**Kick-off: wooden window**

Builders restoring town houses in a warm climate want a complete wooden window that airs a locked room day and night. We expect to sell 300 a year, made to order, at a middle price.

**The opening.** It is 1,025 mm wide and 1,875 mm high from the sill bed. At the bed, a pocket 1,050 mm wide and 50 mm high takes the sill's ends. The frame's room face finishes flush with the plaster. Its outer face lies 80 mm behind the wall's face, and run-off must drip at least 20 mm clear of the wall.

**Use**
- Open, it gives a clear way 750 mm wide and 1,250 mm high, for passing furniture through.
- Nothing reaches more than 600 mm into the room, open or shut.
- Shut, it has at least 0.3 m² of clear glass, which can be darkened from the room without opening the window.
- Locked, it leaves at least 900 cm² free for air, entering low and leaving high.
- One hand locks it in one movement with under 50 N, even when a warped window needs 100 N at top and bottom to pull it home.
- One fitter installs it: no opening part, complete with all it carries, weighs over 15 kg.

**Loads.** Wind of 600 Pa toward the room; 200 N hung on the window's free edge when it stands open; 200 N on the lock's handle.

**Weather.** Rain must go back to the street, not into the room. Owners will repaint, and it must still shut after four coats.

**Looks.** The street side is traditional, with divided glass and some shaped relief. No opening hardware shows there.

**The maker.** A joinery with a router and a small metal shop. It has no tenoning machine or panel raiser, and the runs are too short to pay for casting or forging dies.

# The design

**Dividing the opening**

The clear way and the swing settle the layout. A sliding window would swing nowhere, but it clears only half its height, under 940 mm even in the full 1,875 mm opening, or half its width, under 515 mm. One hinged leaf would reach over 900 mm into the room and weigh nearly 30 kg. Two leaves on a centre post would leave two gaps under 470 mm. So I use two leaves that meet without a post, each 485 x 1,460 mm. They open inward, which keeps hinges and handle off the street side. The price is a harder job at the sill, where inward leaves tend to let water through.

The frame is 1,010 mm wide, leaving 7.5 mm a side for fixing, and its top is 1,864 mm above the sill bed.

Air and light compete for the height of a leaf. Fixed slats, 70 x 10 mm and 20 degrees from upright, stand at 58 mm pitch. They overlap 8 mm in height, so there is no level view through, and they fall outward, so rain runs off. The clear gap is 58 x sin 20° - 10 = 9.8 mm. Four gaps 329 mm long in each leaf give 259 cm² for the pair. Reaching 900 cm² with slats alone would take 15 of them, about 880 mm of each leaf. Leaves as tall as the frame would have room for that and the glass, but each would carry ten more slats and 320 mm more of both stiles, with the weight already at its limit. I therefore keep 300 mm of slats low down for incoming air and put a fixed transom above the leaves. Its two outer fields, 244 x 165 mm, are open vents and add 805 cm². The middle field gets a panel. That leaves 645 mm of height for glass: four panes with 149.5 mm of clear width, 0.386 m² in all. A raised panel closes the foot of each leaf.

Darkening comes from a 9 mm plywood shutter on the room side of each leaf, lapping the glazed field by 12 mm. It covers only the glass, so the slats still breathe. Plywood stays flatter than a solid board this wide. A turn button holds the free edge. Over so thin a shutter its arm lies low enough to strike the lock's rod, so it is short and passes the rod by 2 mm.

**Wood that moves, and a shop without a tenoner**

Frame, transom and leaves are mahogany, painted. Leaves are 40 mm thick with 78 mm stiles. Wind puts 0.485 x 1.46 x 600 = 425 N on a leaf, taken as 430 N, and half of it reaches the meeting edge. Each meeting stile then sees 215 x 1,460 / 8 = 39 N m, under 3 MPa, and bows about 3 mm. At 30 mm thick it would bow about 7 mm.

Rails have 12 mm tenons, 36 mm long, glued and pinned with 8 mm beech dowels from the room side. If four rails share the 200 N hung on the edge, each joint takes 50 N x 165 mm = 8 N m. Without a tenoner, the router cuts the tenons with a disc cutter in two clampings, so the shoulders are straight. On the same pieces it also makes the grooves and the shallow scallops that give the front its relief. Mortise corners are drilled out at 5 mm so that square tenons enter.

The raised panels are edge-glued with the grain upright and float in grooves with 2.5 mm of room a side: 5 mm on a 348 mm width, or 1.4 %. The router cuts all four bevels in one set-up.

The jambs are 35 x 70 mm with a 12 mm rebate. Three loose-pin stainless butt hinges, 75 mm long, carry each leaf, so the fitter offers up the leaf and drops in the pins. The outer hinges are 1,140 mm apart. With 150 N of leaf and 200 N on its edge, the top one pulls with (150 x 243 + 200 x 486) / 1,140 = 117 N, over three screws.

**Making two leaves shut as one**

The active leaf laps the passive one by 10 mm on the room side and traps it, so only the active leaf needs a lock. Edge to edge I leave 5 mm. The active leaf's corner uses about 1.5 mm of that as it swings; the rest is for swelling. A strip on the passive leaf covers the joint.

Two separate bolts would need two movements. Instead one handle turns a pinion between two racks, driving one rod up and the other down. With 18 teeth of module 1.5, a quarter turn moves each rod 13.5 x π/2 = 21.2 mm. Locked, a rod stands 18 mm past the leaf, so it withdraws fully. Twelve teeth would give 14.1 mm and leave the tip 4 mm proud.

Wind tries to push the leaves open, and each keeper holds 215 N. The middle of the last guide is 67 mm back from the middle of the contact, which makes 14.4 N m. In an 8 mm square C45 rod that is 170 MPa; in a 6 mm rod it would be 400 MPa. The rod end gives about 100 N/mm, so the leaves move some 2 mm in a full gust.

The rod tip has a 25 degree lead-in that catches a leaf 3.5 mm ajar, then a 5 degree wedge that draws it home and cannot slip back while friction exceeds 0.09. Pulling in 100 N on the lead-in takes about 100 N along each rod at a friction of 0.2, hence 2 x 100 x 13.5 / 80 = 34 N at the handle. A pull of 200 N there puts 200 x 80 / 27 = 593 N on each rack, about 160 MPa at the pinion's tooth root. The pinion is therefore hobbed from tempered 42CrMo4.

Case, handle, guides and keepers are milled from brass bar, since dies won't pay. The handle stands upright when locked. Unlocked, it lies level toward the passive leaf and ends 8 mm short of that leaf's shutter, so both shutters can swing at either setting.

For paint, the stops of sill and transom bar touch the leaves only over the middle 150 mm and fall back 0.8 mm toward the jambs, so the hinge side doesn't bind. Four coats add about 0.3 mm, which the springy rod ends take up with 30 N.

**Water**

The timber sill's stop slopes 12 degrees outward. Water that gets behind it falls into a gutter 12 mm wide and 6 mm deep, and leaves through three 8 mm weeps about 13 mm above the stone. A bought granite sill, 1,040 x 190 mm, carries the frame on a raised seat and falls 1 in 20. Its nose stands 40 mm beyond the wall, with a drip groove 12 mm in from the nose.

**Putting it together**

Sill, bar and head go into one jamb. The transom is glued up and set on its bar, then the second jamb closes the frame. In each leaf the glazing bar joins its two rails first; rails, slats and panel enter the hinge stile, and the meeting stile closes the leaf. After pinning come glass and putty, then hinges, shutters and buttons; last, the cover strip goes on the passive leaf and the lock on the active one. The passive leaf is hung first. Then the keepers are fitted, with the rods shot and the leaves pressed home. On site the stone is bedded first and the frame set on it.

**Check against the brief**

- Opening and sill pocket: met, with a frame 1,010 mm wide, its top 1,864 mm above the sill bed, in 1,025 x 1,875 mm and a stone 1,040 mm wide and 42 mm high in 1,050 x 50 mm. Drip clear of the wall: met, 28 mm.
- Clear way: met, 860 x 1,440 mm with both leaves at 90 degrees.
- Swing into the room: met, 541 mm at the tip of the handle, which lies level past the active leaf's edge when unlocked.
- Glass: met, 0.386 m². Darkening: met, by shutters that lap the glazed field 12 mm all round and close from the room.
- Air: 1,064 cm², low and high, met with the open vents and slats as drawn; still to be shown with the rain louvres.
- Locking: one movement, met; about 35 N, to be tested on a warped leaf.
- Leaf mass: met as drawn for the passive leaf, about 12.9 kg; not shown for the active one, about 14.6 kg with shutter and lock. Some 9 kg of that is mahogany, and stock 5 % denser would take it past 15 kg, so the greatest density we can buy has to be worked out. Both leaves are still to be shown with the stay and the rain louvres. Both are estimates to be weighed. Shutters of 15 mm plywood, at 500 kg/m³, would each add 0.353 x 0.669 x 0.006 x 500 = 0.7 kg and take the active leaf to 15.3 kg. The stay and the rain louvres have to fit into the last 0.4 kg, so the leaf is to be weighed again with both, and the shutters' flatness tested.
- Wind: stresses are low in the stiles, under 3 MPa. On a warped leaf a rod end holds 215 + 100 N, which makes about 250 MPa, half the yield of drawn C45. The transom bar sees 215 x 964 / 4 = 52 N m, 9 MPa on its 21 x 40 mm body alone. The movement is to be tested.
- Hung load and handle load: low by calculation, to be tested.
- Rain: the sill drains outward, but **driving rain can enter the open vents and slats**. That part is missed, as the price of constant air. Vents and slats must become drained rain louvres, with the middle field opened too; their shape has to be worked out for 900 cm² free and a leaf under 15 kg, then tested in driven rain.
- Four coats of paint: to be tested.
- Street side: met, with divided panes, raised panels and scallops; lock and hinge knuckles are on the room side.
- Price: not costed; the cost at 300 a year has to be worked out before release. Routing takes many set-ups without a tenoner, and the lock is made here.

I also accept that the shutters have no pulls beyond their rounded edges. But the passive leaf has no bolt of its own once the active one is open, and no stay holds an open leaf, so a draught can slam either on someone's hand. Each leaf needs a stay within hand's reach that locks it open, and the passive one shut as well; its strength in a gust is to be worked out, with the leaf still under 15 kg. The model that follows still lacks the stays and the rain louvres, and both hold up its release.

design.py (build123d, millimetres) builds the pieces and their assembly, and ends with product, the parts list, where each made piece names the folder of its shop programs. Its other words: bodies: what moves as one, the first standing still; joins: how the copies of a body hold; joints: a tree, each at 0 in the pose drawn; stops: copies that meet at the end of a range; couples: gears, screws, belts and cables; order: each copy with the way it comes from, and how far; show: about six seconds of the product at work; stands: false if it is held, hung or bolted down; mounted: what a wall, door or bench holds; yearly: how many are made in a year; spec: the ratings, loads, sizes and flows of such a product. Part 1 of 2:

FILE: design.py
"""Timber double casement with transom, louvres, inner shutters and a cremone bolt."""
from collections import namedtuple
from math import acos, cos, pi, radians, sin, sqrt, tan

from build123d import *


# The window has x to the right, z up, and y = 0 in the street face of the leaves.
SIDES = LEFT, RIGHT = -1, 1  # the left leaf is the passive one
THICK = 40  # leaves and transom
EASE = 1.5  # radius on the edges of planed stock
FIT, GAP = 0.2, 2  # play of a glued joint; room round a leaf
PLAY = 0.8  # between faces that must not bind as a leaf shuts: room for two cuts and two coats of paint

# Joints
TENON_T, TENON_L, SHOULDER, RELISH = 12, 36, 12, 20
CORNER_D, CORNER_IN = 5, 1.5  # drilled mortise corners let the square tenon in
GROOVE_W, GROOVE_D, GROOVE_PLAY = 10, 12, 0.6
SWELL, END_PLAY = 2.5, 2  # a panel's room across the grain, a side, and along it
DOWEL_D, DOWEL_L, DOWEL_IN = 8, 32, 16
MID = THICK / 2
TENON_Y = MID - TENON_T / 2, MID + TENON_T / 2
GROOVE_Y = MID - (GROOVE_W + GROOVE_PLAY) / 2, MID + (GROOVE_W + GROOVE_PLAY) / 2

# Wood screws and their pilot drills; all but the button's are countersunk
Screw = namedtuple("Screw", "d length pilot")
FRAME_SCREW, LONG_SCREW, BUTTON_SCREW = Screw(4, 70, 2.8), Screw(4, 45, 2.8), Screw(4, 45, 2.8)
JAMB_SCREW, STILE_SCREW = Screw(3.5, 20, 2.5), Screw(3.5, 30, 2.5)
SMALL_SCREW, PLY_SCREW = Screw(3, 16, 2.1), Screw(3, 10, 2.1)

# Stone sill: it runs under the whole frame, which stands on its raised seat
STONE_W, STONE_NOSE, STONE_T = 1040, 150, 30
STONE_FALL, UPSTAND, SEAT_Y = 7, 5, -10  # its top falls 1 in 20 from the foot of the seat
DRIP, DRIP_IN = 5, 12
SEAT_Z = STONE_T + STONE_FALL + UPSTAND

# Frame
FRAME_W, JAMB, NOSE = 1010, 35, 30
REBATE, SLOPE, FRAME_TENON = 12, 12, 15
SILL_H, SILL_NOSE = 28, 22
THROAT_W, THROAT_D, THROAT_IN = 4, 3, 4  # the drip groove under that nose
BAR_H, BAR_NOSE = 33, 22
ANCHOR_D, ANCHOR_Z = 6.5, (300, 900, 1450)  # for the builder's 6 mm frame screws
GUTTER_L, GUTTER_W, GUTTER_D = 950, 12, 6  # catches rain that gets behind the sill's stop
WEEP_D, WEEP_FALL, WEEP_X = 8, 5, (-350, 0, 350)  # drain it out through the nose, above the stone
REBATE_Y = -PLAY, THICK  # deeper than a leaf is thick, so that the hinge side doesn't bind
LANDING = 150  # toward the middle the stops of sill and bar lose that play: the bolt draws the leaves onto them here
GUTTER_Z = SILL_H - REBATE - GUTTER_D
CLEAR_X = FRAME_W / 2 - JAMB
REBATE_X = CLEAR_X + REBATE

# Leaves
STILE, RAIL, BOTTOM_RAIL = 78, 70, 80
PANEL_H, LOUVRE_H, GLAZED_H = 225, 300, 645
LAP, MEETING_GAP = 10, 5  # the gap takes the swing of the active leaf's corner and the swelling of four stiles
LEAF_Z = SEAT_Z + SILL_H - REBATE + GAP
LOUVRE_Z = BOTTOM_RAIL + PANEL_H + RAIL
GLAZED_Z = LOUVRE_Z + LOUVRE_H + RAIL
GLAZED_MID = GLAZED_Z + GLAZED_H / 2
LEAF_H = GLAZED_Z + GLAZED_H + RAIL
FIELD = REBATE_X - GAP - 2 * STILE + LAP / 2
FIELD_X = STILE - LAP / 2 + FIELD / 2
Rail = namedtuple("Rail", "z height tenon")
RAILS = {"Bottom": Rail(0, BOTTOM_RAIL, (RELISH, BOTTOM_RAIL - SHOULDER)),
         "Lower": Rail(LOUVRE_Z - RAIL, RAIL, (SHOULDER, RAIL - SHOULDER)),
         "Lock": Rail(GLAZED_Z - RAIL, RAIL, (SHOULDER, RAIL - SHOULDER)),
         "Top": Rail(LEAF_H - RAIL, RAIL, (SHOULDER, RAIL - RELISH))}
SLATS, SLAT_PITCH, SLAT_FIRST = 5, 58, 34
SLAT_W, SLAT_T, SLAT_ANGLE, HOUSING = 70, 10, 20, 10
SLAT_Z = [LOUVRE_Z + SLAT_FIRST + i * SLAT_PITCH for i in range(SLATS)]
SLAT_L = FIELD + 2 * HOUSING - END_PLAY
PANEL_T, PANEL_MARGIN, PANEL_STEP = 22, 34, 3
PANEL_W, PANEL_L = FIELD + 2 * (GROOVE_D - SWELL), PANEL_H + 2 * GROOVE_D - END_PLAY  # grain upright
STRIP_W, STRIP_T, STRIP_R = 28, 12, 3
STRIP_L = LEAF_H - 2 * REBATE
NAILS, NAIL_PITCH, NAIL_D, NAIL_HEAD, NAIL_L = 5, 330, 1.6, 2.4, 25

# Glazing
GLAZING_BAR = 30
PEAK_H, PEAK_R, PEAK_DEPTH = 12, 30, 6  # the small ogee peak in the top rail over each pane
PEAK_TIP = 1.5  # its point keeps the cutter's radius
PANE_SCALLOP = 70, 5  # radius and depth of the scallop in the lock rail under each pane
LEDGE, LEDGE_Y, GLASS_T, GLASS_PLAY, BAR_TENON = 8, 16, 3, 1.5, 24
SPRIG_D, SPRIG_L, SPRIG_PITCH = 1.2, 10, 220
RIB = GLAZING_BAR - 2 * LEDGE
SIGHT_W = (FIELD - GLAZING_BAR) / 2
PANE_X = (GLAZING_BAR + SIGHT_W) / 2
PEAK_HALF = sqrt((PEAK_R + PEAK_TIP) ** 2 - (PEAK_R + PEAK_TIP - PEAK_H) ** 2)
BED_W, BED_H = SIGHT_W + 2 * LEDGE, GLAZED_H + 2 * LEDGE
GLASS_Y = LEDGE_Y - GLASS_T
SPRIGS = [(s * BED_W / 2, GLASS_Y - SPRIG_D / 2, i * SPRIG_PITCH) for s in SIDES for i in (-1, 0, 1)]

# Transom
SASH_STILE, DIVIDER, SASH_BOTTOM, SASH_TOP, VENT_H = 72, 44, 55, 76, 165  # the two outer fields are open vents
RAIL_SCALLOP, UPRIGHT_SCALLOP = (180, 8), (100, 8)  # radius and depth of the scallop in each edge of a field
SASH_W = 2 * REBATE_X  # the jambs are screwed up against it
VENT_W = (SASH_W - 2 * SASH_STILE - 2 * DIVIDER) / 3
SASH_TENON, DIVIDER_TENON = (SHOULDER, SASH_STILE - RELISH), (SHOULDER, DIVIDER - SHOULDER)
SASH_SCREW_Z = -50, 50
BAR_Z = LEAF_Z + LEAF_H + GAP - REBATE
VENT_Z = BAR_Z + BAR_H + SASH_BOTTOM + VENT_H / 2
HEAD_Z = VENT_Z + VENT_H / 2 + SASH_TOP + GAP - REBATE
FRAME_TOP = HEAD_Z + JAMB
Member = namedtuple("Member", "z height nose rebate tenon slope landing_y")
MEMBERS = {"Sill": Member(SEAT_Z, SILL_H, SILL_NOSE, (SILL_H - REBATE, SILL_H), (0, SILL_H - REBATE), SLOPE, 0),
           "Transom bar": Member(BAR_Z, BAR_H, BAR_NOSE, (0, REBATE), (REBATE, BAR_H), SLOPE, 0),
           "Head": Member(HEAD_Z, JAMB, NOSE, (0, REBATE), (REBATE, JAMB), 0, -PLAY)}

# Loose-pin butt hinges, 75 mm
HINGE_L, FLAP_W, FLAP_T, FLAP_R, KNUCKLE_D, HINGE_PIN = 75, 30, 2, 5, 9, 5
HINGE_Z = 160, LEAF_H / 2, LEAF_H - 160
FLAP_SCREWS = (29, -26), (18, 0), (29, 26)  # y and z
AXIS_X, AXIS_Y = REBATE_X - GAP / 2, THICK + 5
SWING = 204  # until the stile meets the jamb; the house's wall, which isn't drawn, stops it at 180 or sooner

# Inner shutters, their offset hinges and turn buttons
SEAM_X, SEAM_W = -35, 4
SHUTTER_T, SHUTTER_LAP, SHUTTER_R = 9, 12, 5  # exterior plywood
CRANK, SHUTTER_SWING = 10, 185  # the crank holds the shutter clear of the stile; it swings back to the butt hinge's knuckle
OFFSET_L, OFFSET_W, OFFSET_T, OFFSET_KNUCKLE, OFFSET_PIN = 50, 24, 1.5, 6, 3
OFFSET_Z, OFFSET_SCREW_X, OFFSET_SCREW_Z = (-220, 220), 15, (-16, 16)
Lever = namedtuple("Lever", "hub tip reach height")
ARM_T, ARM_R = 8, 2
BUTTON, BUTTON_IN = Lever(18, 14, 17, CRANK + FIT + ARM_T), 25  # turned away from the shutter, the arm ends short of the bolt's rod
WASHER_T, WAVE_GAP = 0.8, 0.7  # ISO 7089 M4; a DIN 137 M4 wave washer presses from 0.5 to 0.9
BUTTON_STACK = BUTTON.height + WASHER_T + WAVE_GAP
SHUTTER_W, SHUTTER_H = FIELD + 2 * SHUTTER_LAP, GLAZED_H + 2 * SHUTTER_LAP
OFFSET_AXIS = OFFSET_KNUCKLE / 2, CRANK + OFFSET_KNUCKLE / 2

# Cremone bolt, with z out of the stile's room face and y along the rods
MODULE, TEETH, PRESSURE, BACKLASH, THROW = 1.5, 18, 20, 0.15, 90
ROD, ROD_PLAY, ROD_TAIL, ROD_OUT = 8, 0.3, 15, 18
TIP_DROP, TIP_ANGLE = 4, 25  # the lead-in catches the keeper while the leaf is still 3.5 ajar
# Locked, each rod's wedge bears on the keeper's ramp, the rod on its guides' floors, the active leaf on the passive one and both on the landings.
# The paint between these adds 0.3, which the rod's free end takes up as a spring of about 100 N/mm.
WEDGE_L, WEDGE_ANGLE = 20, 5  # self-locking
RACK_GAPS = range(-2, 8)
STOP_D, STOP_L, STOP_WALL, STOP_Y = 4, 12, 0.8, 40  # ISO 8752 spring pin in a drilled hole
CASE_W, CASE_L, CASE_H, CASE_R, CASE_SCREW_Y = 48, 120, 15, 3, 52
PLATE_T, STUB_L, STUB_PLAY = 3, 3, 0.15  # the back plate shuts the case, bears the pinion's stub and keeps the rods off the paint
PLATE_SCREW_Y, PLATE_HOLE, PLATE_SINK = 30, 3.4, 6.8  # for ISO 10642 M3
CASE_TAP, CASE_TAP_DRILL, CASE_TAP_DEPTH, CASE_DRILL_DEPTH = 3, 2.5, 7, 9
WAY_TAIL, WAY_R, PINION_ROOM = 40, 3.5, 31
SPINDLE, SPINDLE_PLAY, SQUARE, SQUARE_PLAY, SQUARE_L = 12, 0.08, 8, 0.15, 20
TAP, TAP_DRILL, TAP_DEPTH, DRILL_DEPTH = 4, 3.3, 11, 14  # M4 for the handle's screw
HANDLE, HANDLE_BORE = Lever(24, 14, 80, 33), 13  # 25 of finger room over case and shutter
HANDLE_SET = 90  # upright when locked; unlocked, it lies level toward the passive leaf, clear of both shutters
SPRING_BORE, SPRING_D, SPRING_T = 13, 20, 0.25  # the light wave washer under the handle
SPRING_FREE, SPRING_FITTED = 1.5, 1  # it presses with about 60 N
SADDLE_L, SADDLE_H, SADDLE_WALL, FOOT_T, FOOT_W = 16, 15, 3, 4, 10
GUIDE_Y, GUIDE_WAY, KEEPER_WAY = (270, LEAF_H / 2 - 60), ROD + 0.6, 11
WAY = ROD + ROD_PLAY
PITCH, PITCH_R = pi * MODULE, MODULE * TEETH / 2
PINION_D = MODULE * (TEETH + 2)
STROKE = PITCH_R * radians(THROW)
ROD_X = PITCH_R - MODULE + ROD / 2
ROD_REACH = LEAF_H / 2 + ROD_OUT
HANDLE_Z = CASE_H + SPRING_FITTED
SPINDLE_END = HANDLE_Z + SQUARE_L - 0.5
BOLT_X, BOLT_Z = (STILE - LAP) / 2, LEAF_Z + LEAF_H / 2
KEEPER_Y = LEAF_H / 2 + GAP + SADDLE_L / 2
WEDGE_Y = ROD_REACH - WEDGE_L
KEEPER_ROOF = PLATE_T + ROD - (KEEPER_Y - WEDGE_Y) * tan(radians(WEDGE_ANGLE))

Mortise = namedtuple("Mortise", "at along into length width depth", defaults=(TENON_T, TENON_L + GAP))
Drilling = namedtuple("Drilling", "at along d depth sink", defaults=(0,))
Scallop = namedtuple("Scallop", "at down out r depth")
X, Y, Z = Vector(1, 0, 0), Vector(0, 1, 0), Vector(0, 0, 1)


# Features that many pieces share
def block(xs, ys, zs, mode=Mode.SUBTRACT):
    """A square-sided rebate, groove or tenon between three pairs of faces."""
    with Locations((sum(xs) / 2, sum(ys) / 2, sum(zs) / 2)):
        Box(*(abs(b - a) for a, b in (xs, ys, zs)), mode=mode)


def mortise(mortises):
    for m in mortises:
        with BuildSketch(Plane(m.at, m.along, m.into)) as mouth:
            Rectangle(m.length + FIT, m.width + FIT)
            with GridLocations(m.length + FIT - 2 * CORNER_IN, m.width + FIT - 2 * CORNER_IN, 2, 2):
                Circle(CORNER_D / 2)
        extrude(mouth.sketch, m.depth, dir=m.into, mode=Mode.SUBTRACT)


def scallop(scallops):
    """Short chamfers in the middle of an edge, which run out in an arc at both ends."""
    for c in scallops:
        with Locations(Plane(Vector(c.at) + c.out * (c.r - c.depth), z_dir=c.down)):
            Cone(c.r, c.r - c.depth - 1, c.depth + 1, align=(Align.CENTER, Align.CENTER, Align.MIN), mode=Mode.SUBTRACT)


def seat(hole, lift=0):
    """Where the screw or dowel of a hole lies, on top of what it holds."""
    return Plane(Vector(hole.at) - hole.along * lift, z_dir=-hole.along).location


def drill(holes):
    for hole in holes:
        with Locations(seat(hole)):
            if hole.sink:
                CounterSinkHole(hole.d / 2, hole.sink / 2, hole.depth, 90)
            else:
                Hole(hole.d / 2, hole.depth)


def screw_hole(at, along, screw, depth):
    return Drilling(at, along, screw.d + FIT, depth, 2 * screw.d + FIT)


def pilot(at, along, screw, through):
    return Drilling(at, along, screw.pilot, screw.length - through)


def hinge_recesses(x, into, z0):
    with BuildSketch(Plane.YZ.offset(x)) as flaps:
        with Locations([(THICK, z0 + z) for z in HINGE_Z]):
            RectangleRounded(2 * FLAP_W + FIT, HINGE_L + FIT, FLAP_R)
    extrude(flaps.sketch, FLAP_T, dir=into, mode=Mode.SUBTRACT)


def hinge_pilots(x, into, z0, screw):
    return [pilot((x + into.X * FLAP_T, y, z0 + z + dz), into, screw, FLAP_T) for z in HINGE_Z for y, dz in FLAP_SCREWS]


def saddle_screws(way):
    return [s * (way / 2 + SADDLE_WALL + FOOT_W / 2) for s in SIDES]


# Frame. A jamb's x = 0 is the face of its stop; side s has its wood toward s.
def jamb_mortises(s):
    spans = [[m.z + z for z in m.tenon] for m in MEMBERS.values()]
    spans[0][0] -= CORNER_D  # the end mortises are open
    spans[-1][1] += CORNER_D
    return [Mortise((s * REBATE, MID, (a + b) / 2), Z, s * X, b - a, FRAME_TENON, JAMB - REBATE) for a, b in spans]


def frame_screw_holes(s):
    return [screw_hole((s * JAMB, -m.nose / 2, m.z + m.height / 2), -s * X, FRAME_SCREW, JAMB) for m in MEMBERS.values()]


def transom_screw_holes(s):
    return [screw_hole((s * JAMB, MID - PLAY, VENT_Z + z), -s * X, LONG_SCREW, JAMB - REBATE) for z in SASH_SCREW_Z]


def jamb_pilots(s):
    return hinge_pilots(s * REBATE, s * X, LEAF_Z, JAMB_SCREW)


def jamb_holes(s):
    anchors = [Drilling((s * REBATE, MID, z), s * X, ANCHOR_D, JAMB - REBATE, 2 * ANCHOR_D) for z in ANCHOR_Z]
    return frame_screw_holes(s) + transom_screw_holes(s) + jamb_pilots(s) + anchors


def jamb(s):
    with BuildPart() as p:
        with BuildSketch(Plane.XY.offset(SEAT_Z)), Locations((s * JAMB / 2, (THICK - NOSE) / 2)):
            RectangleRounded(JAMB, NOSE + THICK, EASE)
        extrude(amount=FRAME_TOP - SEAT_Z)
        block((0, s * REBATE), REBATE_Y, (SEAT_Z, FRAME_TOP))
        mortise(jamb_mortises(s))
        hinge_recesses(s * REBATE, s * X, LEAF_Z)
        drill(jamb_holes(s))
    return p.part


def make_left_jamb():
    return jamb(LEFT)


def make_right_jamb():
    return jamb(RIGHT)


def keeper_pilots(name):
    way = {"Sill": -1, "Transom bar": 1}.get(name)
    return [pilot((BOLT_X - way * ROD_X + x, THICK, BOLT_Z + way * KEEPER_Y - MEMBERS[name].z), -Y, STILE_SCREW, FOOT_T)
            for x in saddle_screws(KEEPER_WAY)] if way else []


def member_holes(name):
    m = MEMBERS[name]
    return [pilot((s * CLEAR_X, -m.nose / 2, m.height / 2), -s * X, FRAME_SCREW, JAMB) for s in SIDES] + keeper_pilots(name)


def stop_line(m):
    return [(-REBATE_X, -PLAY), (-LANDING / 2, m.landing_y), (LANDING / 2, m.landing_y), (REBATE_X, -PLAY)]


def member(name):
    """Sill, transom bar or head: a stop in front of a rebated body, tenoned at both ends."""
    m = MEMBERS[name]
    with BuildPart() as p:
        with BuildSketch(Plane.YZ), Locations(((THICK - m.nose) / 2, m.height / 2)):
            RectangleRounded(m.nose + THICK, m.height, EASE)
        extrude(amount=REBATE_X, both=True)
        with BuildSketch(Plane.XY.offset(m.rebate[0])):
            Polygon(*stop_line(m), (REBATE_X, THICK), (-REBATE_X, THICK), align=None)
        extrude(amount=REBATE, mode=Mode.SUBTRACT)
        for s in SIDES:
            block((s * CLEAR_X, s * REBATE_X), (-m.nose, FIT - PLAY), (0, m.height))
        block((-FRAME_W / 2, FRAME_W / 2), (MID - FRAME_TENON / 2, MID + FRAME_TENON / 2), m.tenon, Mode.ADD)
        if m.slope:
            split(bisect_by=Plane.XY.offset(m.height).rotated((m.slope, 0, 0)), keep=Keep.BOTTOM)
        drill(member_holes(name))
    return p.part


THROAT_Y = THROAT_IN - SILL_NOSE, THROAT_IN + THROAT_W - SILL_NOSE
WEEP_Z = GUTTER_Z + GUTTER_D / 2 - SILL_NOSE * tan(radians(WEEP_FALL))
WEEPS = [Drilling((x, -SILL_NOSE, WEEP_Z), Y.rotate(Axis.X, WEEP_FALL), WEEP_D, SILL_NOSE + GUTTER_W / 4) for x in WEEP_X]


def make_sill():
    with BuildPart() as p:
        add(member("Sill"))
        with BuildSketch(Plane.XY.offset(GUTTER_Z)), Locations((0, GUTTER_W / 2)):
            SlotOverall(GUTTER_L, GUTTER_W)
        extrude(amount=GUTTER_D, mode=Mode.SUBTRACT)
        block((-CLEAR_X, CLEAR_X), THROAT_Y, (0, THROAT_D))
        drill(WEEPS)
    return p.part


def make_transom_bar():
    return member("Transom bar")


def make_head():
    return member("Head")


# Transom. Its rails have z = 0 in the mortised edge, its uprights x = 0 in the inner edge.
SASH_RAIL_MORTISES = [Mortise((s * (x + sum(tenon) / 2), MID, 0), X, Z, tenon[1] - tenon[0]) for s in SIDES
                      for x, tenon in ((VENT_W / 2, DIVIDER_TENON), (SASH_W / 2 - SASH_STILE, SASH_TENON))]
SASH_PILOTS = [pilot((SASH_STILE, MID, z), -X, LONG_SCREW, JAMB - REBATE) for z in SASH_SCREW_Z]
SASH_RAIL_SCALLOPS = [Scallop((i * (VENT_W + DIVIDER), 0, 0), Z, -Y, *RAIL_SCALLOP) for i in (-1, 0, 1)]
STILE_SCALLOPS = [Scallop((0, 0, 0), Y, -X, *UPRIGHT_SCALLOP)]
DIVIDER_SCALLOPS = STILE_SCALLOPS + [Scallop((DIVIDER, 0, 0), Y, X, *UPRIGHT_SCALLOP)]


def sash_rail(height):
    with BuildPart() as p:
        with BuildSketch(Plane.YZ), Locations((MID, height / 2)):
            RectangleRounded(THICK, height, EASE)
        extrude(amount=SASH_W / 2, both=True)
        mortise(SASH_RAIL_MORTISES)
        block((-VENT_W / 2 - SHOULDER, VENT_W / 2 + SHOULDER), GROOVE_Y, (0, GROOVE_D))
        scallop(SASH_RAIL_SCALLOPS)
    return p.part


def make_transom_top_rail():
    return sash_rail(SASH_TOP)


def make_transom_bottom_rail():
    return sash_rail(SASH_BOTTOM)


def sash_upright(width, tenon):
    with BuildPart() as p:
        with BuildSketch(), Locations((width / 2, MID)):
            RectangleRounded(width, THICK, EASE)
        extrude(amount=VENT_H / 2, both=True)
        block(tenon, TENON_Y, (-VENT_H / 2 - TENON_L, VENT_H / 2 + TENON_L), Mode.ADD)
    return p.part


def make_transom_stile():
    with BuildPart() as p:
        add(sash_upright(SASH_STILE, SASH_TENON))
        scallop(STILE_SCALLOPS)
        drill(SASH_PILOTS)
    return p.part


def make_transom_divider():
    with BuildPart() as p:
        add(sash_upright(DIVIDER, DIVIDER_TENON))
        block((0, GROOVE_D), GROOVE_Y, (-VENT_H / 2, VENT_H / 2))
        scallop(DIVIDER_SCALLOPS)
    return p.part


def make_transom_panel():
    with BuildPart() as p:
        Box(VENT_W + 2 * GROOVE_D - END_PLAY, GROOVE_W, VENT_H + 2 * (GROOVE_D - SWELL))
    return p.part


# Leaves. A stile's x = 0 is its inner edge, and its wood lies toward s.
def stile_mortises(s):
    return [Mortise((0, MID, r.z + sum(r.tenon) / 2), Z, s * X, r.tenon[1] - r.tenon[0]) for r in RAILS.values()]


def dowel_holes(s):
    return [Drilling((s * DOWEL_IN, THICK, m.at[2]), -Y, DOWEL_D, DOWEL_L) for m in stile_mortises(s)]

def stile(s):
    with BuildPart() as p:
        with BuildSketch(), Locations((s * STILE / 2, MID)):
            RectangleRounded(STILE, THICK, EASE)
        extrude(amount=LEAF_H)
        mortise(stile_mortises(s))
        block((0, s * GROOVE_D), GROOVE_Y, (BOTTOM_RAIL - SHOULDER, BOTTOM_RAIL + PANEL_H + SHOULDER))
        block((0, s * LEDGE), (0, LEDGE_Y), (GLAZED_Z - LEDGE, GLAZED_Z + GLAZED_H + LEDGE))
        with BuildSketch(Plane.YZ), Locations([(MID, z) for z in SLAT_Z]):
            SlotOverall(SLAT_W + FIT, SLAT_T + FIT, rotation=90 - SLAT_ANGLE)
        extrude(amount=s * HOUSING, mode=Mode.SUBTRACT)
    return p.part


def stile_pilots(s):
    return hinge_pilots(s * STILE, -s * X, 0, STILE_SCREW)

def offset_pilots(s):
    return [pilot((s * (SHUTTER_LAP + OFFSET_SCREW_X), THICK, GLAZED_MID + z + dz), -Y, SMALL_SCREW, OFFSET_T)
            for z in OFFSET_Z for dz in OFFSET_SCREW_Z]


def hinge_stile_holes(s):
    return dowel_holes(s) + stile_pilots(s) + offset_pilots(s)


def hinge_stile(s):
    with BuildPart() as p:
        add(stile(s))
        hinge_recesses(s * STILE, -s * X, 0)
        drill(hinge_stile_holes(s))
    return p.part


def make_left_hinge_stile():
    return hinge_stile(LEFT)


def make_right_hinge_stile():
    return hinge_stile(RIGHT)


def button_pilot(s):
    return pilot((s * BUTTON_IN, THICK, GLAZED_MID), -Y, BUTTON_SCREW, BUTTON_STACK)


CASE_PILOTS = [pilot((-STILE / 2, THICK, LEAF_H / 2 + s * CASE_SCREW_Y), -Y, LONG_SCREW, PLATE_T + CASE_H) for s in SIDES]
GUIDE_PILOTS = [pilot((-STILE / 2 - way * ROD_X + x, THICK, LEAF_H / 2 + way * y), -Y, SMALL_SCREW, FOOT_T)
                for way in (1, -1) for y in GUIDE_Y for x in saddle_screws(GUIDE_WAY)]
MEETING_REBATE_Y = {LEFT: (MID, THICK), RIGHT: (0, MID)}  # the active leaf presses the passive one home by this lap


def meeting_stile_holes(leaf):
    return dowel_holes(-leaf) + [button_pilot(-leaf)] + (CASE_PILOTS + GUIDE_PILOTS if leaf == RIGHT else [])


def meeting_stile(leaf):
    with BuildPart() as p:
        add(stile(-leaf))
        block((-leaf * (STILE - LAP - MEETING_GAP), -leaf * STILE), MEETING_REBATE_Y[leaf], (0, LEAF_H))
        drill(meeting_stile_holes(leaf))
    return p.part


def make_passive_meeting_stile():
    return meeting_stile(LEFT)


def make_active_meeting_stile():
    return meeting_stile(RIGHT)


def rail_holes(name):
    return [Drilling((s * (FIELD / 2 + DOWEL_IN), TENON_Y[1], sum(RAILS[name].tenon) / 2), -Y, DOWEL_D, TENON_T) for s in SIDES]


def bar_mortise(z, into):
    return Mortise((0, MID, z), X, into, RIB, TENON_T, BAR_TENON + GAP)


def rail(name):
    r = RAILS[name]
    with BuildPart() as p:
        with BuildSketch(Plane.YZ), Locations((MID, r.height / 2)):
            RectangleRounded(THICK, r.height, EASE)
        extrude(amount=FIELD / 2, both=True)
        block((-FIELD / 2 - TENON_L, FIELD / 2 + TENON_L), TENON_Y, r.tenon, Mode.ADD)
        drill(rail_holes(name))
    return p.part


def make_top_rail():
    with BuildSketch() as peak:
        with BuildLine():
            joint = Vector(0, PEAK_H - PEAK_TIP) + Vector(PEAK_HALF, PEAK_R + PEAK_TIP - PEAK_H).normalized() * PEAK_TIP
            RadiusArc((0, PEAK_H), joint, PEAK_TIP)
            RadiusArc(joint, (PEAK_HALF, 0), -PEAK_R)
            Polyline((PEAK_HALF, 0), (PEAK_HALF, -LEDGE), (0, -LEDGE))
            mirror(about=Plane.YZ)
        make_face()
    with BuildPart() as p:
        add(rail("Top"))
        block((-FIELD / 2, FIELD / 2), (0, LEDGE_Y), (0, LEDGE))
        mortise([bar_mortise(0, Z)])
        with BuildSketch(Plane.XZ), Locations([(s * PANE_X, LEDGE) for s in SIDES]):
            add(peak.sketch)
        extrude(amount=PEAK_DEPTH, dir=Y, mode=Mode.SUBTRACT)
    return p.part


LOCK_RAIL_SCALLOPS = [Scallop((s * PANE_X, 0, RAIL - LEDGE), Y, Z, *PANE_SCALLOP) for s in SIDES]


def make_lock_rail():
    with BuildPart() as p:
        add(rail("Lock"))
        block((-FIELD / 2, FIELD / 2), (0, LEDGE_Y), (RAIL - LEDGE, RAIL))
        mortise([bar_mortise(RAIL, -Z)])
        scallop(LOCK_RAIL_SCALLOPS)
    return p.part


def make_lower_rail():
    with BuildPart() as p:
        add(rail("Lower"))
        block((-FIELD / 2, FIELD / 2), GROOVE_Y, (0, GROOVE_D))
        split(bisect_by=Plane((0, MID, RAIL)).rotated((SLOPE, 0, 0)), keep=Keep.BOTTOM)  # sheds the louvres' drip outward
    return p.part


def make_bottom_rail():
    with BuildPart() as p:
        add(rail("Bottom"))
        block((-FIELD / 2, FIELD / 2), GROOVE_Y, (BOTTOM_RAIL - GROOVE_D, BOTTOM_RAIL))
    return p.part


def make_glazing_bar():
    with BuildPart() as p:
        with BuildSketch(), Locations((0, MID)):
            RectangleRounded(GLAZING_BAR, THICK, EASE)
        extrude(amount=GLAZED_H / 2, both=True)
        for s in SIDES:
            block((s * RIB / 2, s * GLAZING_BAR / 2), (0, LEDGE_Y), (-GLAZED_H / 2, GLAZED_H / 2))
        block((-RIB / 2, RIB / 2), (0, LEDGE_Y), (-BED_H / 2, BED_H / 2), Mode.ADD)
        block((-RIB / 2, RIB / 2), TENON_Y, (-GLAZED_H / 2 - BAR_TENON, GLAZED_H / 2 + BAR_TENON), Mode.ADD)
    return p.part


def make_slat():
    with BuildPart() as p:
        with BuildSketch(Plane.YZ):
            SlotOverall(SLAT_W, SLAT_T)
        extrude(amount=SLAT_L / 2, both=True)
    return p.part


def make_raised_panel():
    """Lies on its back: a flat tongue, a bevel, and a field that stands on a small step."""
    with BuildPart() as p:
        with BuildSketch():
            Rectangle(PANEL_W, PANEL_L)
        extrude(amount=GROOVE_W)
        with BuildSketch(Plane.XY.offset(GROOVE_W)):
            Rectangle(FIELD - 2 * SWELL, PANEL_H - 2 * SWELL)
        with BuildSketch(Plane.XY.offset(PANEL_T - PANEL_STEP)) as field:
            Rectangle(FIELD - 2 * PANEL_MARGIN, PANEL_H - 2 * PANEL_MARGIN)
        loft(ruled=True)
        extrude(field.sketch, PANEL_STEP)
    return p.part


def make_cover_strip():
    with BuildPart() as p:
        Box(STRIP_W, STRIP_T, STRIP_L, align=(Align.CENTER, Align.MAX, Align.CENTER))
        fillet(p.edges().filter_by(Axis.Z).group_by(Axis.Y)[0], STRIP_R)
        block((LAP / 2, STRIP_W / 2), (-PLAY, 0), (-STRIP_L / 2, STRIP_L / 2))  # stays clear of the active leaf
    return p.part


def shutter_pilots(s):
    return [pilot((s * (SHUTTER_W / 2 - OFFSET_SCREW_X), SHUTTER_T, z + dz), -Y, PLY_SCREW, OFFSET_T)
            for z in OFFSET_Z for dz in OFFSET_SCREW_Z]


def shutter(s):
    with BuildPart() as p:
        with BuildSketch(Plane.XZ):
            RectangleRounded(SHUTTER_W, SHUTTER_H, SHUTTER_R)
        extrude(amount=-SHUTTER_T)
        fillet(p.edges().group_by(Axis.Y)[-1], ARM_R)  # fingers pull it by its edge
        with BuildSketch(), Locations((SEAM_X, 0)):
            RegularPolygon(SEAM_W / 2, 4)
        extrude(amount=SHUTTER_H / 2, both=True, mode=Mode.SUBTRACT)
        drill(shutter_pilots(s))
    return p.part


def make_left_shutter():
    return shutter(LEFT)


def make_right_shutter():
    return shutter(RIGHT)


def lever(size):
    """A round hub with a tapering arm along x at its top."""
    lean = acos((size.hub - size.tip) / 2 / size.reach)
    flank = [(x + d / 2 * cos(lean), d / 2 * sin(lean)) for x, d in ((0, size.hub), (size.reach, size.tip))]
    with BuildPart() as p:
        with BuildSketch(Plane.XY.offset(size.height)):
            with BuildLine():
                Line(*flank)
                ThreePointArc((-size.hub / 2, 0), (0, size.hub / 2), flank[0])
                RadiusArc(flank[1], (size.reach + size.tip / 2, 0), size.tip / 2)
                mirror(about=Plane.XZ)
            make_face()
        extrude(amount=ARM_T, dir=-Z)
        fillet(p.edges().group_by(Axis.Z)[-1], ARM_R)
        with BuildSketch():
            Circle(size.hub / 2)
        extrude(amount=size.height - ARM_T)
    return p.part


BUTTON_HOLE = Drilling((0, 0, BUTTON.height), -Z, BUTTON_SCREW.d + FIT, BUTTON.height)


def make_turn_button():
    with BuildPart() as p:
        add(lever(BUTTON))
        drill([BUTTON_HOLE])
    return p.part


# Cremone bolt. Case, back plate and pinion have z = 0 where the case lies on the plate.
CASE_HOLES = [screw_hole((0, s * CASE_SCREW_Y, CASE_H), -Z, LONG_SCREW, CASE_H) for s in SIDES]
PLATE_SCREWS = [Drilling((0, s * PLATE_SCREW_Y, -PLATE_T), Z, PLATE_HOLE, PLATE_T, PLATE_SINK) for s in SIDES]
PLATE_HOLES = [*PLATE_SCREWS, *[Drilling((0, s * CASE_SCREW_Y, -PLATE_T), Z, LONG_SCREW.d + FIT, PLATE_T) for s in SIDES],
               Drilling((0, 0, -PLATE_T), Z, SPINDLE, PLATE_T)]
STOP_SLOT_W, STOP_SLOT_H = STOP_D + 0.4, STOP_L + 0.8


def make_cremone_case():
    with BuildPart() as p:
        with BuildSketch():
            RectangleRounded(CASE_W, CASE_L, CASE_R)
        extrude(amount=CASE_H)
        fillet(p.edges().group_by(Axis.Z)[-1], ARM_R)
        with BuildSketch():  # room for the pinion, and a way for each rod
            Circle(PINION_ROOM / 2)
            with PolarLocations(0, 2), Locations((ROD_X, CASE_L / 2 - WAY_TAIL)):
                RectangleRounded(WAY, CASE_L, WAY_R)
        extrude(amount=WAY, mode=Mode.SUBTRACT)
        with BuildSketch(), PolarLocations(0, 2), Locations((ROD_X, STOP_Y - STROKE / 2)):  # the stop pins end the stroke
            SlotOverall(STROKE + STOP_D, STOP_SLOT_W, rotation=90)
        extrude(amount=STOP_SLOT_H, mode=Mode.SUBTRACT)
        Hole(SPINDLE / 2)
        drill(CASE_HOLES)
        for d, depth in ((CASE_TAP, CASE_TAP_DEPTH), (CASE_TAP_DRILL, CASE_DRILL_DEPTH)):
            drill([Drilling((0, s * PLATE_SCREW_Y, 0), Z, d, depth) for s in SIDES])
    return p.part


def make_back_plate():
    with BuildPart() as p:
        with BuildSketch():
            RectangleRounded(CASE_W, CASE_L, CASE_R)
        extrude(amount=-PLATE_T)
        drill(PLATE_HOLES)
    return p.part


def flank_point(r):
    """A point on the involute of the pinion's tooth along x."""
    def involute(a):
        return tan(a) - a
    base = PITCH_R * cos(radians(PRESSURE))
    half = (PITCH / 2 - BACKLASH) / (2 * PITCH_R) + involute(radians(PRESSURE)) - involute(acos(min(1, base / r)))
    return r * cos(half), r * sin(half)


def make_pinion():
    root, base = PITCH_R - 1.25 * MODULE, PITCH_R * cos(radians(PRESSURE))
    with BuildSketch() as tooth:
        with BuildLine():
            Polyline((0, 0), flank_point(base))
            ThreePointArc(flank_point(base), flank_point(PITCH_R), flank_point(PINION_D / 2))
            RadiusArc(flank_point(PINION_D / 2), (PINION_D / 2, 0), PINION_D / 2)
            mirror(about=Plane.XZ)
        make_face()
    with BuildPart() as p:
        with BuildSketch(Plane.XY.offset(ROD_PLAY)):
            Circle(root)
            with PolarLocations(0, TEETH):
                add(tooth.sketch)
        extrude(amount=ROD, dir=Z)
        with BuildSketch(Plane.XY.offset(ROD_PLAY)):
            Circle((SPINDLE - STUB_PLAY) / 2)
        extrude(amount=-STUB_L)
        with BuildSketch(Plane.XY.offset(WAY)):
            Circle((SPINDLE - SPINDLE_PLAY) / 2)
        extrude(amount=HANDLE_Z - WAY)
        with BuildSketch(Plane.XY.offset(HANDLE_Z)):
            Rectangle(SQUARE - SQUARE_PLAY, SQUARE - SQUARE_PLAY)
        extrude(amount=SPINDLE_END - HANDLE_Z)
        with Locations((0, 0, SPINDLE_END)):
            Hole(TAP / 2, TAP_DEPTH)
            Hole(TAP_DRILL / 2, DRILL_DEPTH)
    return p.part


def make_handle():
    with BuildPart() as p:
        add(lever(HANDLE))
        with BuildSketch():
            Rectangle(SQUARE, SQUARE)
        extrude(amount=SQUARE_L, mode=Mode.SUBTRACT)
        with Locations((0, 0, HANDLE.height)):
            Hole(HANDLE_BORE / 2, HANDLE.height - SQUARE_L)
    return p.part


TIP_BEVELS = (WEDGE_L * tan(radians(WEDGE_ANGLE)), WEDGE_ANGLE), (TIP_DROP, TIP_ANGLE)


def make_bolt_rod():
    """Square bar along y, with rack teeth toward -x. The pinion meshes at y = 0 when it is locked."""
    deep, lean = 2.25 * MODULE, tan(radians(PRESSURE))
    with BuildPart() as p:
        block((-ROD / 2, ROD / 2), (-ROD_TAIL, ROD_REACH), (-ROD / 2, ROD / 2), Mode.ADD)
        for drop, angle in TIP_BEVELS:
            split(bisect_by=Plane((0, ROD_REACH, ROD / 2 - drop), z_dir=Z.rotate(Axis.X, -angle)), keep=Keep.BOTTOM)
        with BuildSketch(), Locations([(deep / 2 - ROD / 2, i * PITCH) for i in RACK_GAPS]):
            Trapezoid(PITCH / 2 + 2 * MODULE * lean, deep, 90 - PRESSURE, rotation=-90)
        extrude(amount=ROD / 2, both=True, mode=Mode.SUBTRACT)
        with Locations((0, STOP_Y, ROD / 2)):
            Hole(STOP_D / 2)
    return p.part


def saddle_holes(way, screw):
    return [screw_hole((x, 0, FOOT_T), -Z, screw, FOOT_T) for x in saddle_screws(way)]


def saddle(way, screw):
    hump = way + 2 * SADDLE_WALL
    with BuildPart() as p:
        with BuildSketch(Plane.XZ):
            Rectangle(hump + 2 * FOOT_W, FOOT_T, align=(Align.CENTER, Align.MIN))
            Rectangle(hump, SADDLE_H, align=(Align.CENTER, Align.MIN))
        extrude(amount=SADDLE_L / 2, both=True)
        drill(saddle_holes(way, screw))
    return p.part


def make_rod_guide():
    """A closed eye, whose floor is level with the back plate's face."""
    with BuildPart() as p:
        add(saddle(GUIDE_WAY, SMALL_SCREW))
        block((-GUIDE_WAY / 2, GUIDE_WAY / 2), (-SADDLE_L / 2, SADDLE_L / 2), (PLATE_T, PLATE_T + GUIDE_WAY))
    return p.part


def make_keeper():
    """A bridge whose roof is a ramp: it comes down along y, as the rod's wedge does."""
    with BuildPart() as p:
        add(saddle(KEEPER_WAY, STILE_SCREW))
        with BuildSketch(Plane((0, 0, KEEPER_ROOF), X, Z.rotate(Axis.X, -WEDGE_ANGLE))):
            Rectangle(KEEPER_WAY, 2 * SADDLE_L)
        extrude(amount=-SADDLE_H, mode=Mode.SUBTRACT)
    return p.part


# Bought pieces
def turned(*points):
    with BuildPart() as p:
        with BuildSketch(Plane.XZ):
            Polygon(*points, align=None)
        revolve(axis=Axis.Z)
    return p.part


def make_wood_screw(d, length):
    return turned((0, 0), (0, -length), (0.15, -length), (d / 2, 1.2 * d - length), (d / 2, -d / 2), (d, 0))


def make_pin(d, length):
    return turned((0, 0), (0, -length), (d / 2, -length), (d / 2, 0))


def make_nail():
    return turned((0, 0), (0, -NAIL_L), (NAIL_D / 2, NAIL_HEAD - NAIL_L), (NAIL_D / 2, -NAIL_D), (NAIL_HEAD / 2, -NAIL_D / 2), (NAIL_HEAD / 2, 0))


def make_button_screw():
    d, length, _ = BUTTON_SCREW
    return turned((0, -length), (0.15, -length), (d / 2, 1.2 * d - length), (d / 2, 0), (d, 0), (d, 1.6), (d / 2, 3.1), (0, 3.1))


def make_stop_pin():
    # As it sits in its hole, without its slit
    return make_washer(STOP_D - 2 * STOP_WALL, STOP_D, STOP_L)


def make_washer(bore, outside, thickness):
    return turned((bore / 2, 0), (outside / 2, 0), (outside / 2, thickness), (bore / 2, thickness))


def make_handle_screw():
    with BuildPart() as p:
        add(turned((0, -8), (2, -8), (2, 0), (3.8, 0), (3.8, 0.4), (3, 1.4), (1.6, 2.2), (0, 2.2)))
        with BuildSketch(Plane.XY.offset(2.2)):
            RegularPolygon(1.25, 6, major_radius=False)
        extrude(amount=-1.3, mode=Mode.SUBTRACT)
    return p.part


def make_plate_screw():
    with BuildPart() as p:
        add(turned((0, -8), (1.5, -8), (1.5, -1.86), (3.36, 0), (0, 0)))
        with BuildSketch():
            RegularPolygon(1, 6, major_radius=False)
        extrude(amount=-1.1, mode=Mode.SUBTRACT)
    return p.part


def make_stone_sill():
    with BuildPart() as p:
        with BuildSketch(Plane.YZ):
            Polygon((-STONE_NOSE, 0), (THICK, 0), (THICK, SEAT_Z), (SEAT_Y, SEAT_Z), (SEAT_Y, SEAT_Z - UPSTAND), (-STONE_NOSE, STONE_T), align=None)
        extrude(amount=STONE_W / 2, both=True)
        fillet(p.edges().filter_by(Axis.X).group_by(Axis.Y)[0], EASE)
        block((-STONE_W / 2, STONE_W / 2), (DRIP_IN - STONE_NOSE, DRIP_IN + DRIP - STONE_NOSE), (0, DRIP))
    return p.part


def make_pane():
    with BuildPart() as p:
        Box(BED_W - 2 * GLASS_PLAY, GLASS_T, BED_H - 2 * GLASS_PLAY, align=(Align.CENTER, Align.MIN, Align.CENTER))
    return p.part


def make_sprig():
    with BuildPart() as p:
        Cylinder(SPRIG_D / 2, SPRIG_L, rotation=(0, 90, 0))
    return p.part


def make_putty():
    # The face bead of one pane, without the thin bed behind the glass
    with BuildPart() as p:
        block((-BED_W / 2, BED_W / 2), (0, GLASS_Y), (-BED_H / 2, BED_H / 2), Mode.ADD)
        with BuildSketch(Plane.XZ):
            Rectangle(BED_W - 1, BED_H - 1)
        with BuildSketch(Plane.XZ.offset(-GLASS_Y)):
            Rectangle(SIGHT_W, GLAZED_H)
        loft(ruled=True, mode=Mode.SUBTRACT)
        for x, y, z in SPRIGS:
            block((x - SPRIG_L / 2, x + SPRIG_L / 2), (y - SPRIG_D / 2, GLASS_Y), (z - SPRIG_D / 2, z + SPRIG_D / 2))
    return p.part


def butt_flap(s, knuckles):
    """One flap of a five-knuckle hinge, on side s of the pin."""
    each = HINGE_L / 5
    with BuildPart() as p:
        with BuildSketch(Plane.YZ.offset(s * GAP / 2)) as plate:
            Rectangle(FLAP_W + AXIS_Y - THICK, HINGE_L, align=(Align.MAX, Align.CENTER))
            fillet(plate.vertices().group_by(Axis.X)[0], FLAP_R)
        extrude(amount=s * FLAP_T)
        for i in range(-2, 3):
            with Locations((0, 0, i * each)):
                if i in knuckles:
                    Cylinder(KNUCKLE_D / 2, each - 0.1)
                else:
                    Cylinder(KNUCKLE_D / 2 + 0.3, each + 0.1, mode=Mode.SUBTRACT)
        Hole(HINGE_PIN / 2 + 0.05)
        drill([screw_hole((s * GAP / 2, y - AXIS_Y, z), s * X, JAMB_SCREW, FLAP_T) for y, z in FLAP_SCREWS])
    return p.part


def make_frame_flap():
    return butt_flap(1, (-2, 0, 2))


def make_leaf_flap():
    return butt_flap(-1, (-1, 1))

def make_hinge_pin():
    r, head = HINGE_PIN / 2, KNUCKLE_D / 2
    return turned((0, -HINGE_L), (r, -HINGE_L), (r, 0), (head, 0), (head, 2), (r, 4), (0, 4))

def offset_flap(s):
    """A flap of the offset hinge: cranked and with the pin on the stile (s = 1), flat on the shutter (s = -1)."""
    x, z = OFFSET_AXIS
    foot, third = (0 if s > 0 else CRANK), OFFSET_L / 3
    along = (-OFFSET_L / 2, OFFSET_L / 2)
    with BuildPart() as p:
        block((x, s * OFFSET_W), along, (foot, foot + OFFSET_T), Mode.ADD)
        if s > 0:
            block((x, x + OFFSET_T), along, (0, z), Mode.ADD)
        for i in (-1, 0, 1):
            with Locations(Pos(x, i * third, z) * Rot(90, 0, 0)):
                if (i != 0) == (s > 0):
                    Cylinder(OFFSET_KNUCKLE / 2, third - 0.1)
                else:
                    Cylinder(OFFSET_KNUCKLE / 2 + 0.3, third + 0.1, mode=Mode.SUBTRACT)
        with Locations(Pos(x, 0, z) * Rot(90, 0, 0)):
            if s > 0:
                Cylinder(OFFSET_PIN / 2, OFFSET_L)
            else:
                Hole(OFFSET_PIN / 2 + 0.05)
        drill([screw_hole((s * OFFSET_SCREW_X, y, foot + OFFSET_T), -Z, SMALL_SCREW, OFFSET_T) for y in OFFSET_SCREW_Z])
    return p.part


def make_offset_hinge_foot():
    return offset_flap(1)


def make_offset_hinge_flap():
    return offset_flap(-1)


# Places
def on_back(x, z, s):
    """On the room face of the leaves, with its own x toward side s."""
    return Plane((x, THICK, z), s * X, Y).location


SASH_AT = Pos(0, -PLAY, VENT_Z)
JAMB_AT = {s: Pos(s * CLEAR_X, 0, 0) for s in SIDES}
LEAF_AT = {s: Pos(s * FIELD_X, 0, LEAF_Z) for s in SIDES}
HINGE_STILE_AT = {s: LEAF_AT[s] * Pos(s * FIELD / 2, 0, 0) for s in SIDES}
MEETING_STILE_AT = {s: LEAF_AT[s] * Pos(-s * FIELD / 2, 0, 0) for s in SIDES}
SHUTTER_AT = {s: LEAF_AT[s] * Pos(0, THICK + CRANK - SHUTTER_T, GLAZED_MID) for s in SIDES}
TURN = {LEFT: Rot(0, 180, 0), RIGHT: Rot(0, 0, 0)}
PANES_AT = [LEAF_AT[s] * Pos(t * PANE_X, 0, GLAZED_MID) for s in SIDES for t in SIDES]
HINGES_AT = [Pos(s * AXIS_X, AXIS_Y, LEAF_Z + z) * TURN[s] for s in SIDES for z in HINGE_Z]
OFFSETS_AT = [on_back(s * (FIELD_X + SHUTTER_W / 2), LEAF_Z + GLAZED_MID + z, s) for s in SIDES for z in OFFSET_Z]
BUTTON_X = FIELD_X - FIELD / 2 - BUTTON_IN
BUTTONS_AT = [on_back(s * BUTTON_X, LEAF_Z + GLAZED_MID, s) for s in SIDES]
BOLT_AT = on_back(BOLT_X, BOLT_Z, LEFT)
CASE_AT = BOLT_AT * Pos(0, 0, PLATE_T)
RODS_AT = [BOLT_AT * Rot(0, 0, a) * Pos(ROD_X, 0, 0) for a in (0, 180)]

if __name__ == "__main__":
    screw = {s: make_wood_screw(s.d, s.length) for s in (FRAME_SCREW, LONG_SCREW, JAMB_SCREW, STILE_SCREW, SMALL_SCREW, PLY_SCREW)}
    top_rail, lock_rail, lower_rail, bottom_rail = make_top_rail(), make_lock_rail(), make_lower_rail(), make_bottom_rail()
    transom_stile, divider, glazing_bar, slat, panel = make_transom_stile(), make_transom_divider(), make_glazing_bar(), make_slat(), make_raised_panel()
    pane, putty, sprig, dowel, nail = make_pane(), make_putty(), make_sprig(), make_pin(DOWEL_D - 0.1, DOWEL_L), make_nail()
    frame_flap, leaf_flap, hinge_pin = make_frame_flap(), make_leaf_flap(), make_hinge_pin()
    offset_foot, offset_leaf, button = make_offset_hinge_foot(), make_offset_hinge_flap(), make_turn_button()
    rod, stop_pin, guide, keeper = make_bolt_rod(), make_stop_pin(), make_rod_guide(), make_keeper()
    assembly = Compound(children=[
        JAMB_AT[LEFT] * make_left_jamb(),  # Left jamb-1
        JAMB_AT[RIGHT] * make_right_jamb(),  # Right jamb-1
        Pos(0, 0, SEAT_Z) * make_sill(),  # Sill-1
        Pos(0, 0, BAR_Z) * make_transom_bar(),  # Transom bar-1
        Pos(0, 0, HEAD_Z) * make_head(),  # Head-1
        *[JAMB_AT[s] * seat(h) * screw[FRAME_SCREW] for s in SIDES for h in frame_screw_holes(s)],  # Frame screw
        *[JAMB_AT[s] * seat(h) * screw[LONG_SCREW] for s in SIDES for h in transom_screw_holes(s)],  # Transom screw
        Pos(0, 0, 0) * make_stone_sill(),  # Stone sill-1
        SASH_AT * Pos(0, 0, VENT_H / 2) * make_transom_top_rail(),  # Transom top rail-1
        SASH_AT * Pos(0, 0, -VENT_H / 2) * Rot(0, 180, 0) * make_transom_bottom_rail(),  # Transom bottom rail-1
        *[SASH_AT * Pos(s * (SASH_W / 2 - SASH_STILE), 0, 0) * TURN[s] * transom_stile for s in SIDES],  # Transom stile
        *[SASH_AT * Pos(s * VENT_W / 2, 0, 0) * TURN[s] * divider for s in SIDES],  # Transom divider
        SASH_AT * Pos(0, MID, -SWELL) * make_transom_panel(),  # Transom panel-1
        HINGE_STILE_AT[LEFT] * make_left_hinge_stile(),  # Left hinge stile-1
        HINGE_STILE_AT[RIGHT] * make_right_hinge_stile(),  # Right hinge stile-1
        MEETING_STILE_AT[LEFT] * make_passive_meeting_stile(),  # Passive meeting stile-1
        MEETING_STILE_AT[RIGHT] * make_active_meeting_stile(),  # Active meeting stile-1
        *[LEAF_AT[s] * Pos(0, 0, RAILS["Top"].z) * top_rail for s in SIDES],  # Top rail
        *[LEAF_AT[s] * Pos(0, 0, RAILS["Lock"].z) * lock_rail for s in SIDES],  # Lock rail
        *[LEAF_AT[s] * Pos(0, 0, RAILS["Lower"].z) * lower_rail for s in SIDES],  # Lower rail
        *[LEAF_AT[s] * bottom_rail for s in SIDES],  # Bottom rail
        *[LEAF_AT[s] * Pos(t * FIELD / 2, 0, 0) * seat(h) * dowel for s in SIDES for t in SIDES for h in dowel_holes(t)],  # Dowel
        *[LEAF_AT[s] * Pos(0, 0, GLAZED_MID) * glazing_bar for s in SIDES],  # Glazing bar
        *[LEAF_AT[s] * Pos(0, MID, z) * Rot(90 - SLAT_ANGLE, 0, 0) * slat for s in SIDES for z in SLAT_Z],  # Slat
        *[LEAF_AT[s] * Pos(0, MID + GROOVE_W / 2, BOTTOM_RAIL - GROOVE_D + PANEL_L / 2) * Rot(90, 0, 0) * panel for s in SIDES],  # Raised panel
        Pos(0, 0, BOLT_Z) * make_cover_strip(),  # Cover strip-1
        *[Pos(-LAP / 2, -STRIP_T, BOLT_Z + (i - NAILS // 2) * NAIL_PITCH) * Rot(90, 0, 0) * nail for i in range(NAILS)],  # Nail
        *[at * Pos(0, GLASS_Y, 0) * pane for at in PANES_AT],  # Pane
        *[at * Pos(point) * sprig for at in PANES_AT for point in SPRIGS],  # Sprig
        *[at * putty for at in PANES_AT],  # Putty
        *[at * frame_flap for at in HINGES_AT],  # Frame flap
        *[at * leaf_flap for at in HINGES_AT],  # Leaf flap
        *[Pos(at.position + Z * HINGE_L / 2) * hinge_pin for at in HINGES_AT],  # Hinge pin
        *[JAMB_AT[s] * seat(h, FLAP_T) * screw[JAMB_SCREW] for s in SIDES for h in jamb_pilots(s)],  # Jamb screw
        *[HINGE_STILE_AT[s] * seat(h, FLAP_T) * screw[STILE_SCREW] for s in SIDES for h in stile_pilots(s)],  # Stile screw
        SHUTTER_AT[LEFT] * make_left_shutter(),  # Left shutter-1
        SHUTTER_AT[RIGHT] * make_right_shutter(),  # Right shutter-1
        *[at * offset_foot for at in OFFSETS_AT],  # Offset hinge foot
        *[at * offset_leaf for at in OFFSETS_AT],  # Offset hinge flap
        *[HINGE_STILE_AT[s] * seat(h, OFFSET_T) * screw[SMALL_SCREW] for s in SIDES for h in offset_pilots(s)],  # Foot screw
        *[SHUTTER_AT[s] * seat(h, OFFSET_T) * screw[PLY_SCREW] for s in SIDES for h in shutter_pilots(s)],  # Shutter screw
        *[at * button for at in BUTTONS_AT],  # Turn button
        *[at * Pos(0, 0, BUTTON.height) * make_washer(4.3, 9, WASHER_T) for at in BUTTONS_AT],  # Button washer
        *[at * Pos(0, 0, BUTTON.height + WASHER_T) * make_washer(4.3, 9, 0.5) for at in BUTTONS_AT],  # Button wave washer
        *[at * Pos(0, 0, BUTTON_STACK) * make_button_screw() for at in BUTTONS_AT],  # Button screw
        CASE_AT * make_cremone_case(),  # Cremone case-1
        CASE_AT * make_back_plate(),  # Back plate-1
        *[CASE_AT * seat(h) * make_plate_screw() for h in PLATE_SCREWS],  # Plate screw
        CASE_AT * make_pinion(),  # Pinion-1
        *[at * Pos(0, 0, PLATE_T + ROD / 2) * rod for at in RODS_AT],  # Bolt rod
        *[at * Pos(0, STOP_Y, PLATE_T + ROD_PLAY) * stop_pin for at in RODS_AT],  # Stop pin
        CASE_AT * Pos(0, 0, CASE_H) * make_washer(SPRING_BORE, SPRING_D, SPRING_FITTED),  # Wave washer-1
        CASE_AT * Pos(0, 0, HANDLE_Z) * Rot(0, 0, HANDLE_SET) * make_handle(),  # Handle-1
        CASE_AT * Pos(0, 0, HANDLE_Z + SQUARE_L) * make_washer(4.3, 12, 1),  # Handle washer-1
        CASE_AT * Pos(0, 0, HANDLE_Z + SQUARE_L + 1) * make_handle_screw(),  # Handle screw-1
        *[MEETING_STILE_AT[RIGHT] * seat(h, PLATE_T + CASE_H) * screw[LONG_SCREW] for h in CASE_PILOTS],  # Case screw
        *[at * Pos(0, y, 0) * guide for at in RODS_AT for y in GUIDE_Y],  # Rod guide
        *[MEETING_STILE_AT[RIGHT] * seat(h, FOOT_T) * screw[SMALL_SCREW] for h in GUIDE_PILOTS],  # Guide screw
        *[at * Pos(0, KEEPER_Y, 0) * keeper for at in RODS_AT],  # Keeper
        *[Pos(0, 0, m.z) * seat(h, FOOT_T) * screw[STILE_SCREW] for name, m in MEMBERS.items() for h in keeper_pilots(name)],  # Keeper screw
    ])


def copies(name, each, index=0):
    """The names of the index-th set of a piece's copies."""
    return [f"{name}-{index * each + i + 1}" for i in range(each)]


def put(names, way, travel):
    return {"put": names, "from": list(way), "travel": travel}


def made(names, material, finish):
    return {name: {"folder": name.lower().replace(" ", "_"), "material": material, "finish": finish} for name in names}


# What each piece is made of, or bought as
BLUE, WHITE = "#1479a8 paint", "#e4e2dc paint"
TIMBER = ["Left jamb", "Right jamb", *MEMBERS, "Transom top rail", "Transom bottom rail", "Transom stile", "Transom divider",
          "Transom panel", "Left hinge stile", "Right hinge stile", "Passive meeting stile", "Active meeting stile",
          *[f"{name} rail" for name in RAILS], "Glazing bar", "Slat", "Raised panel", "Cover strip"]
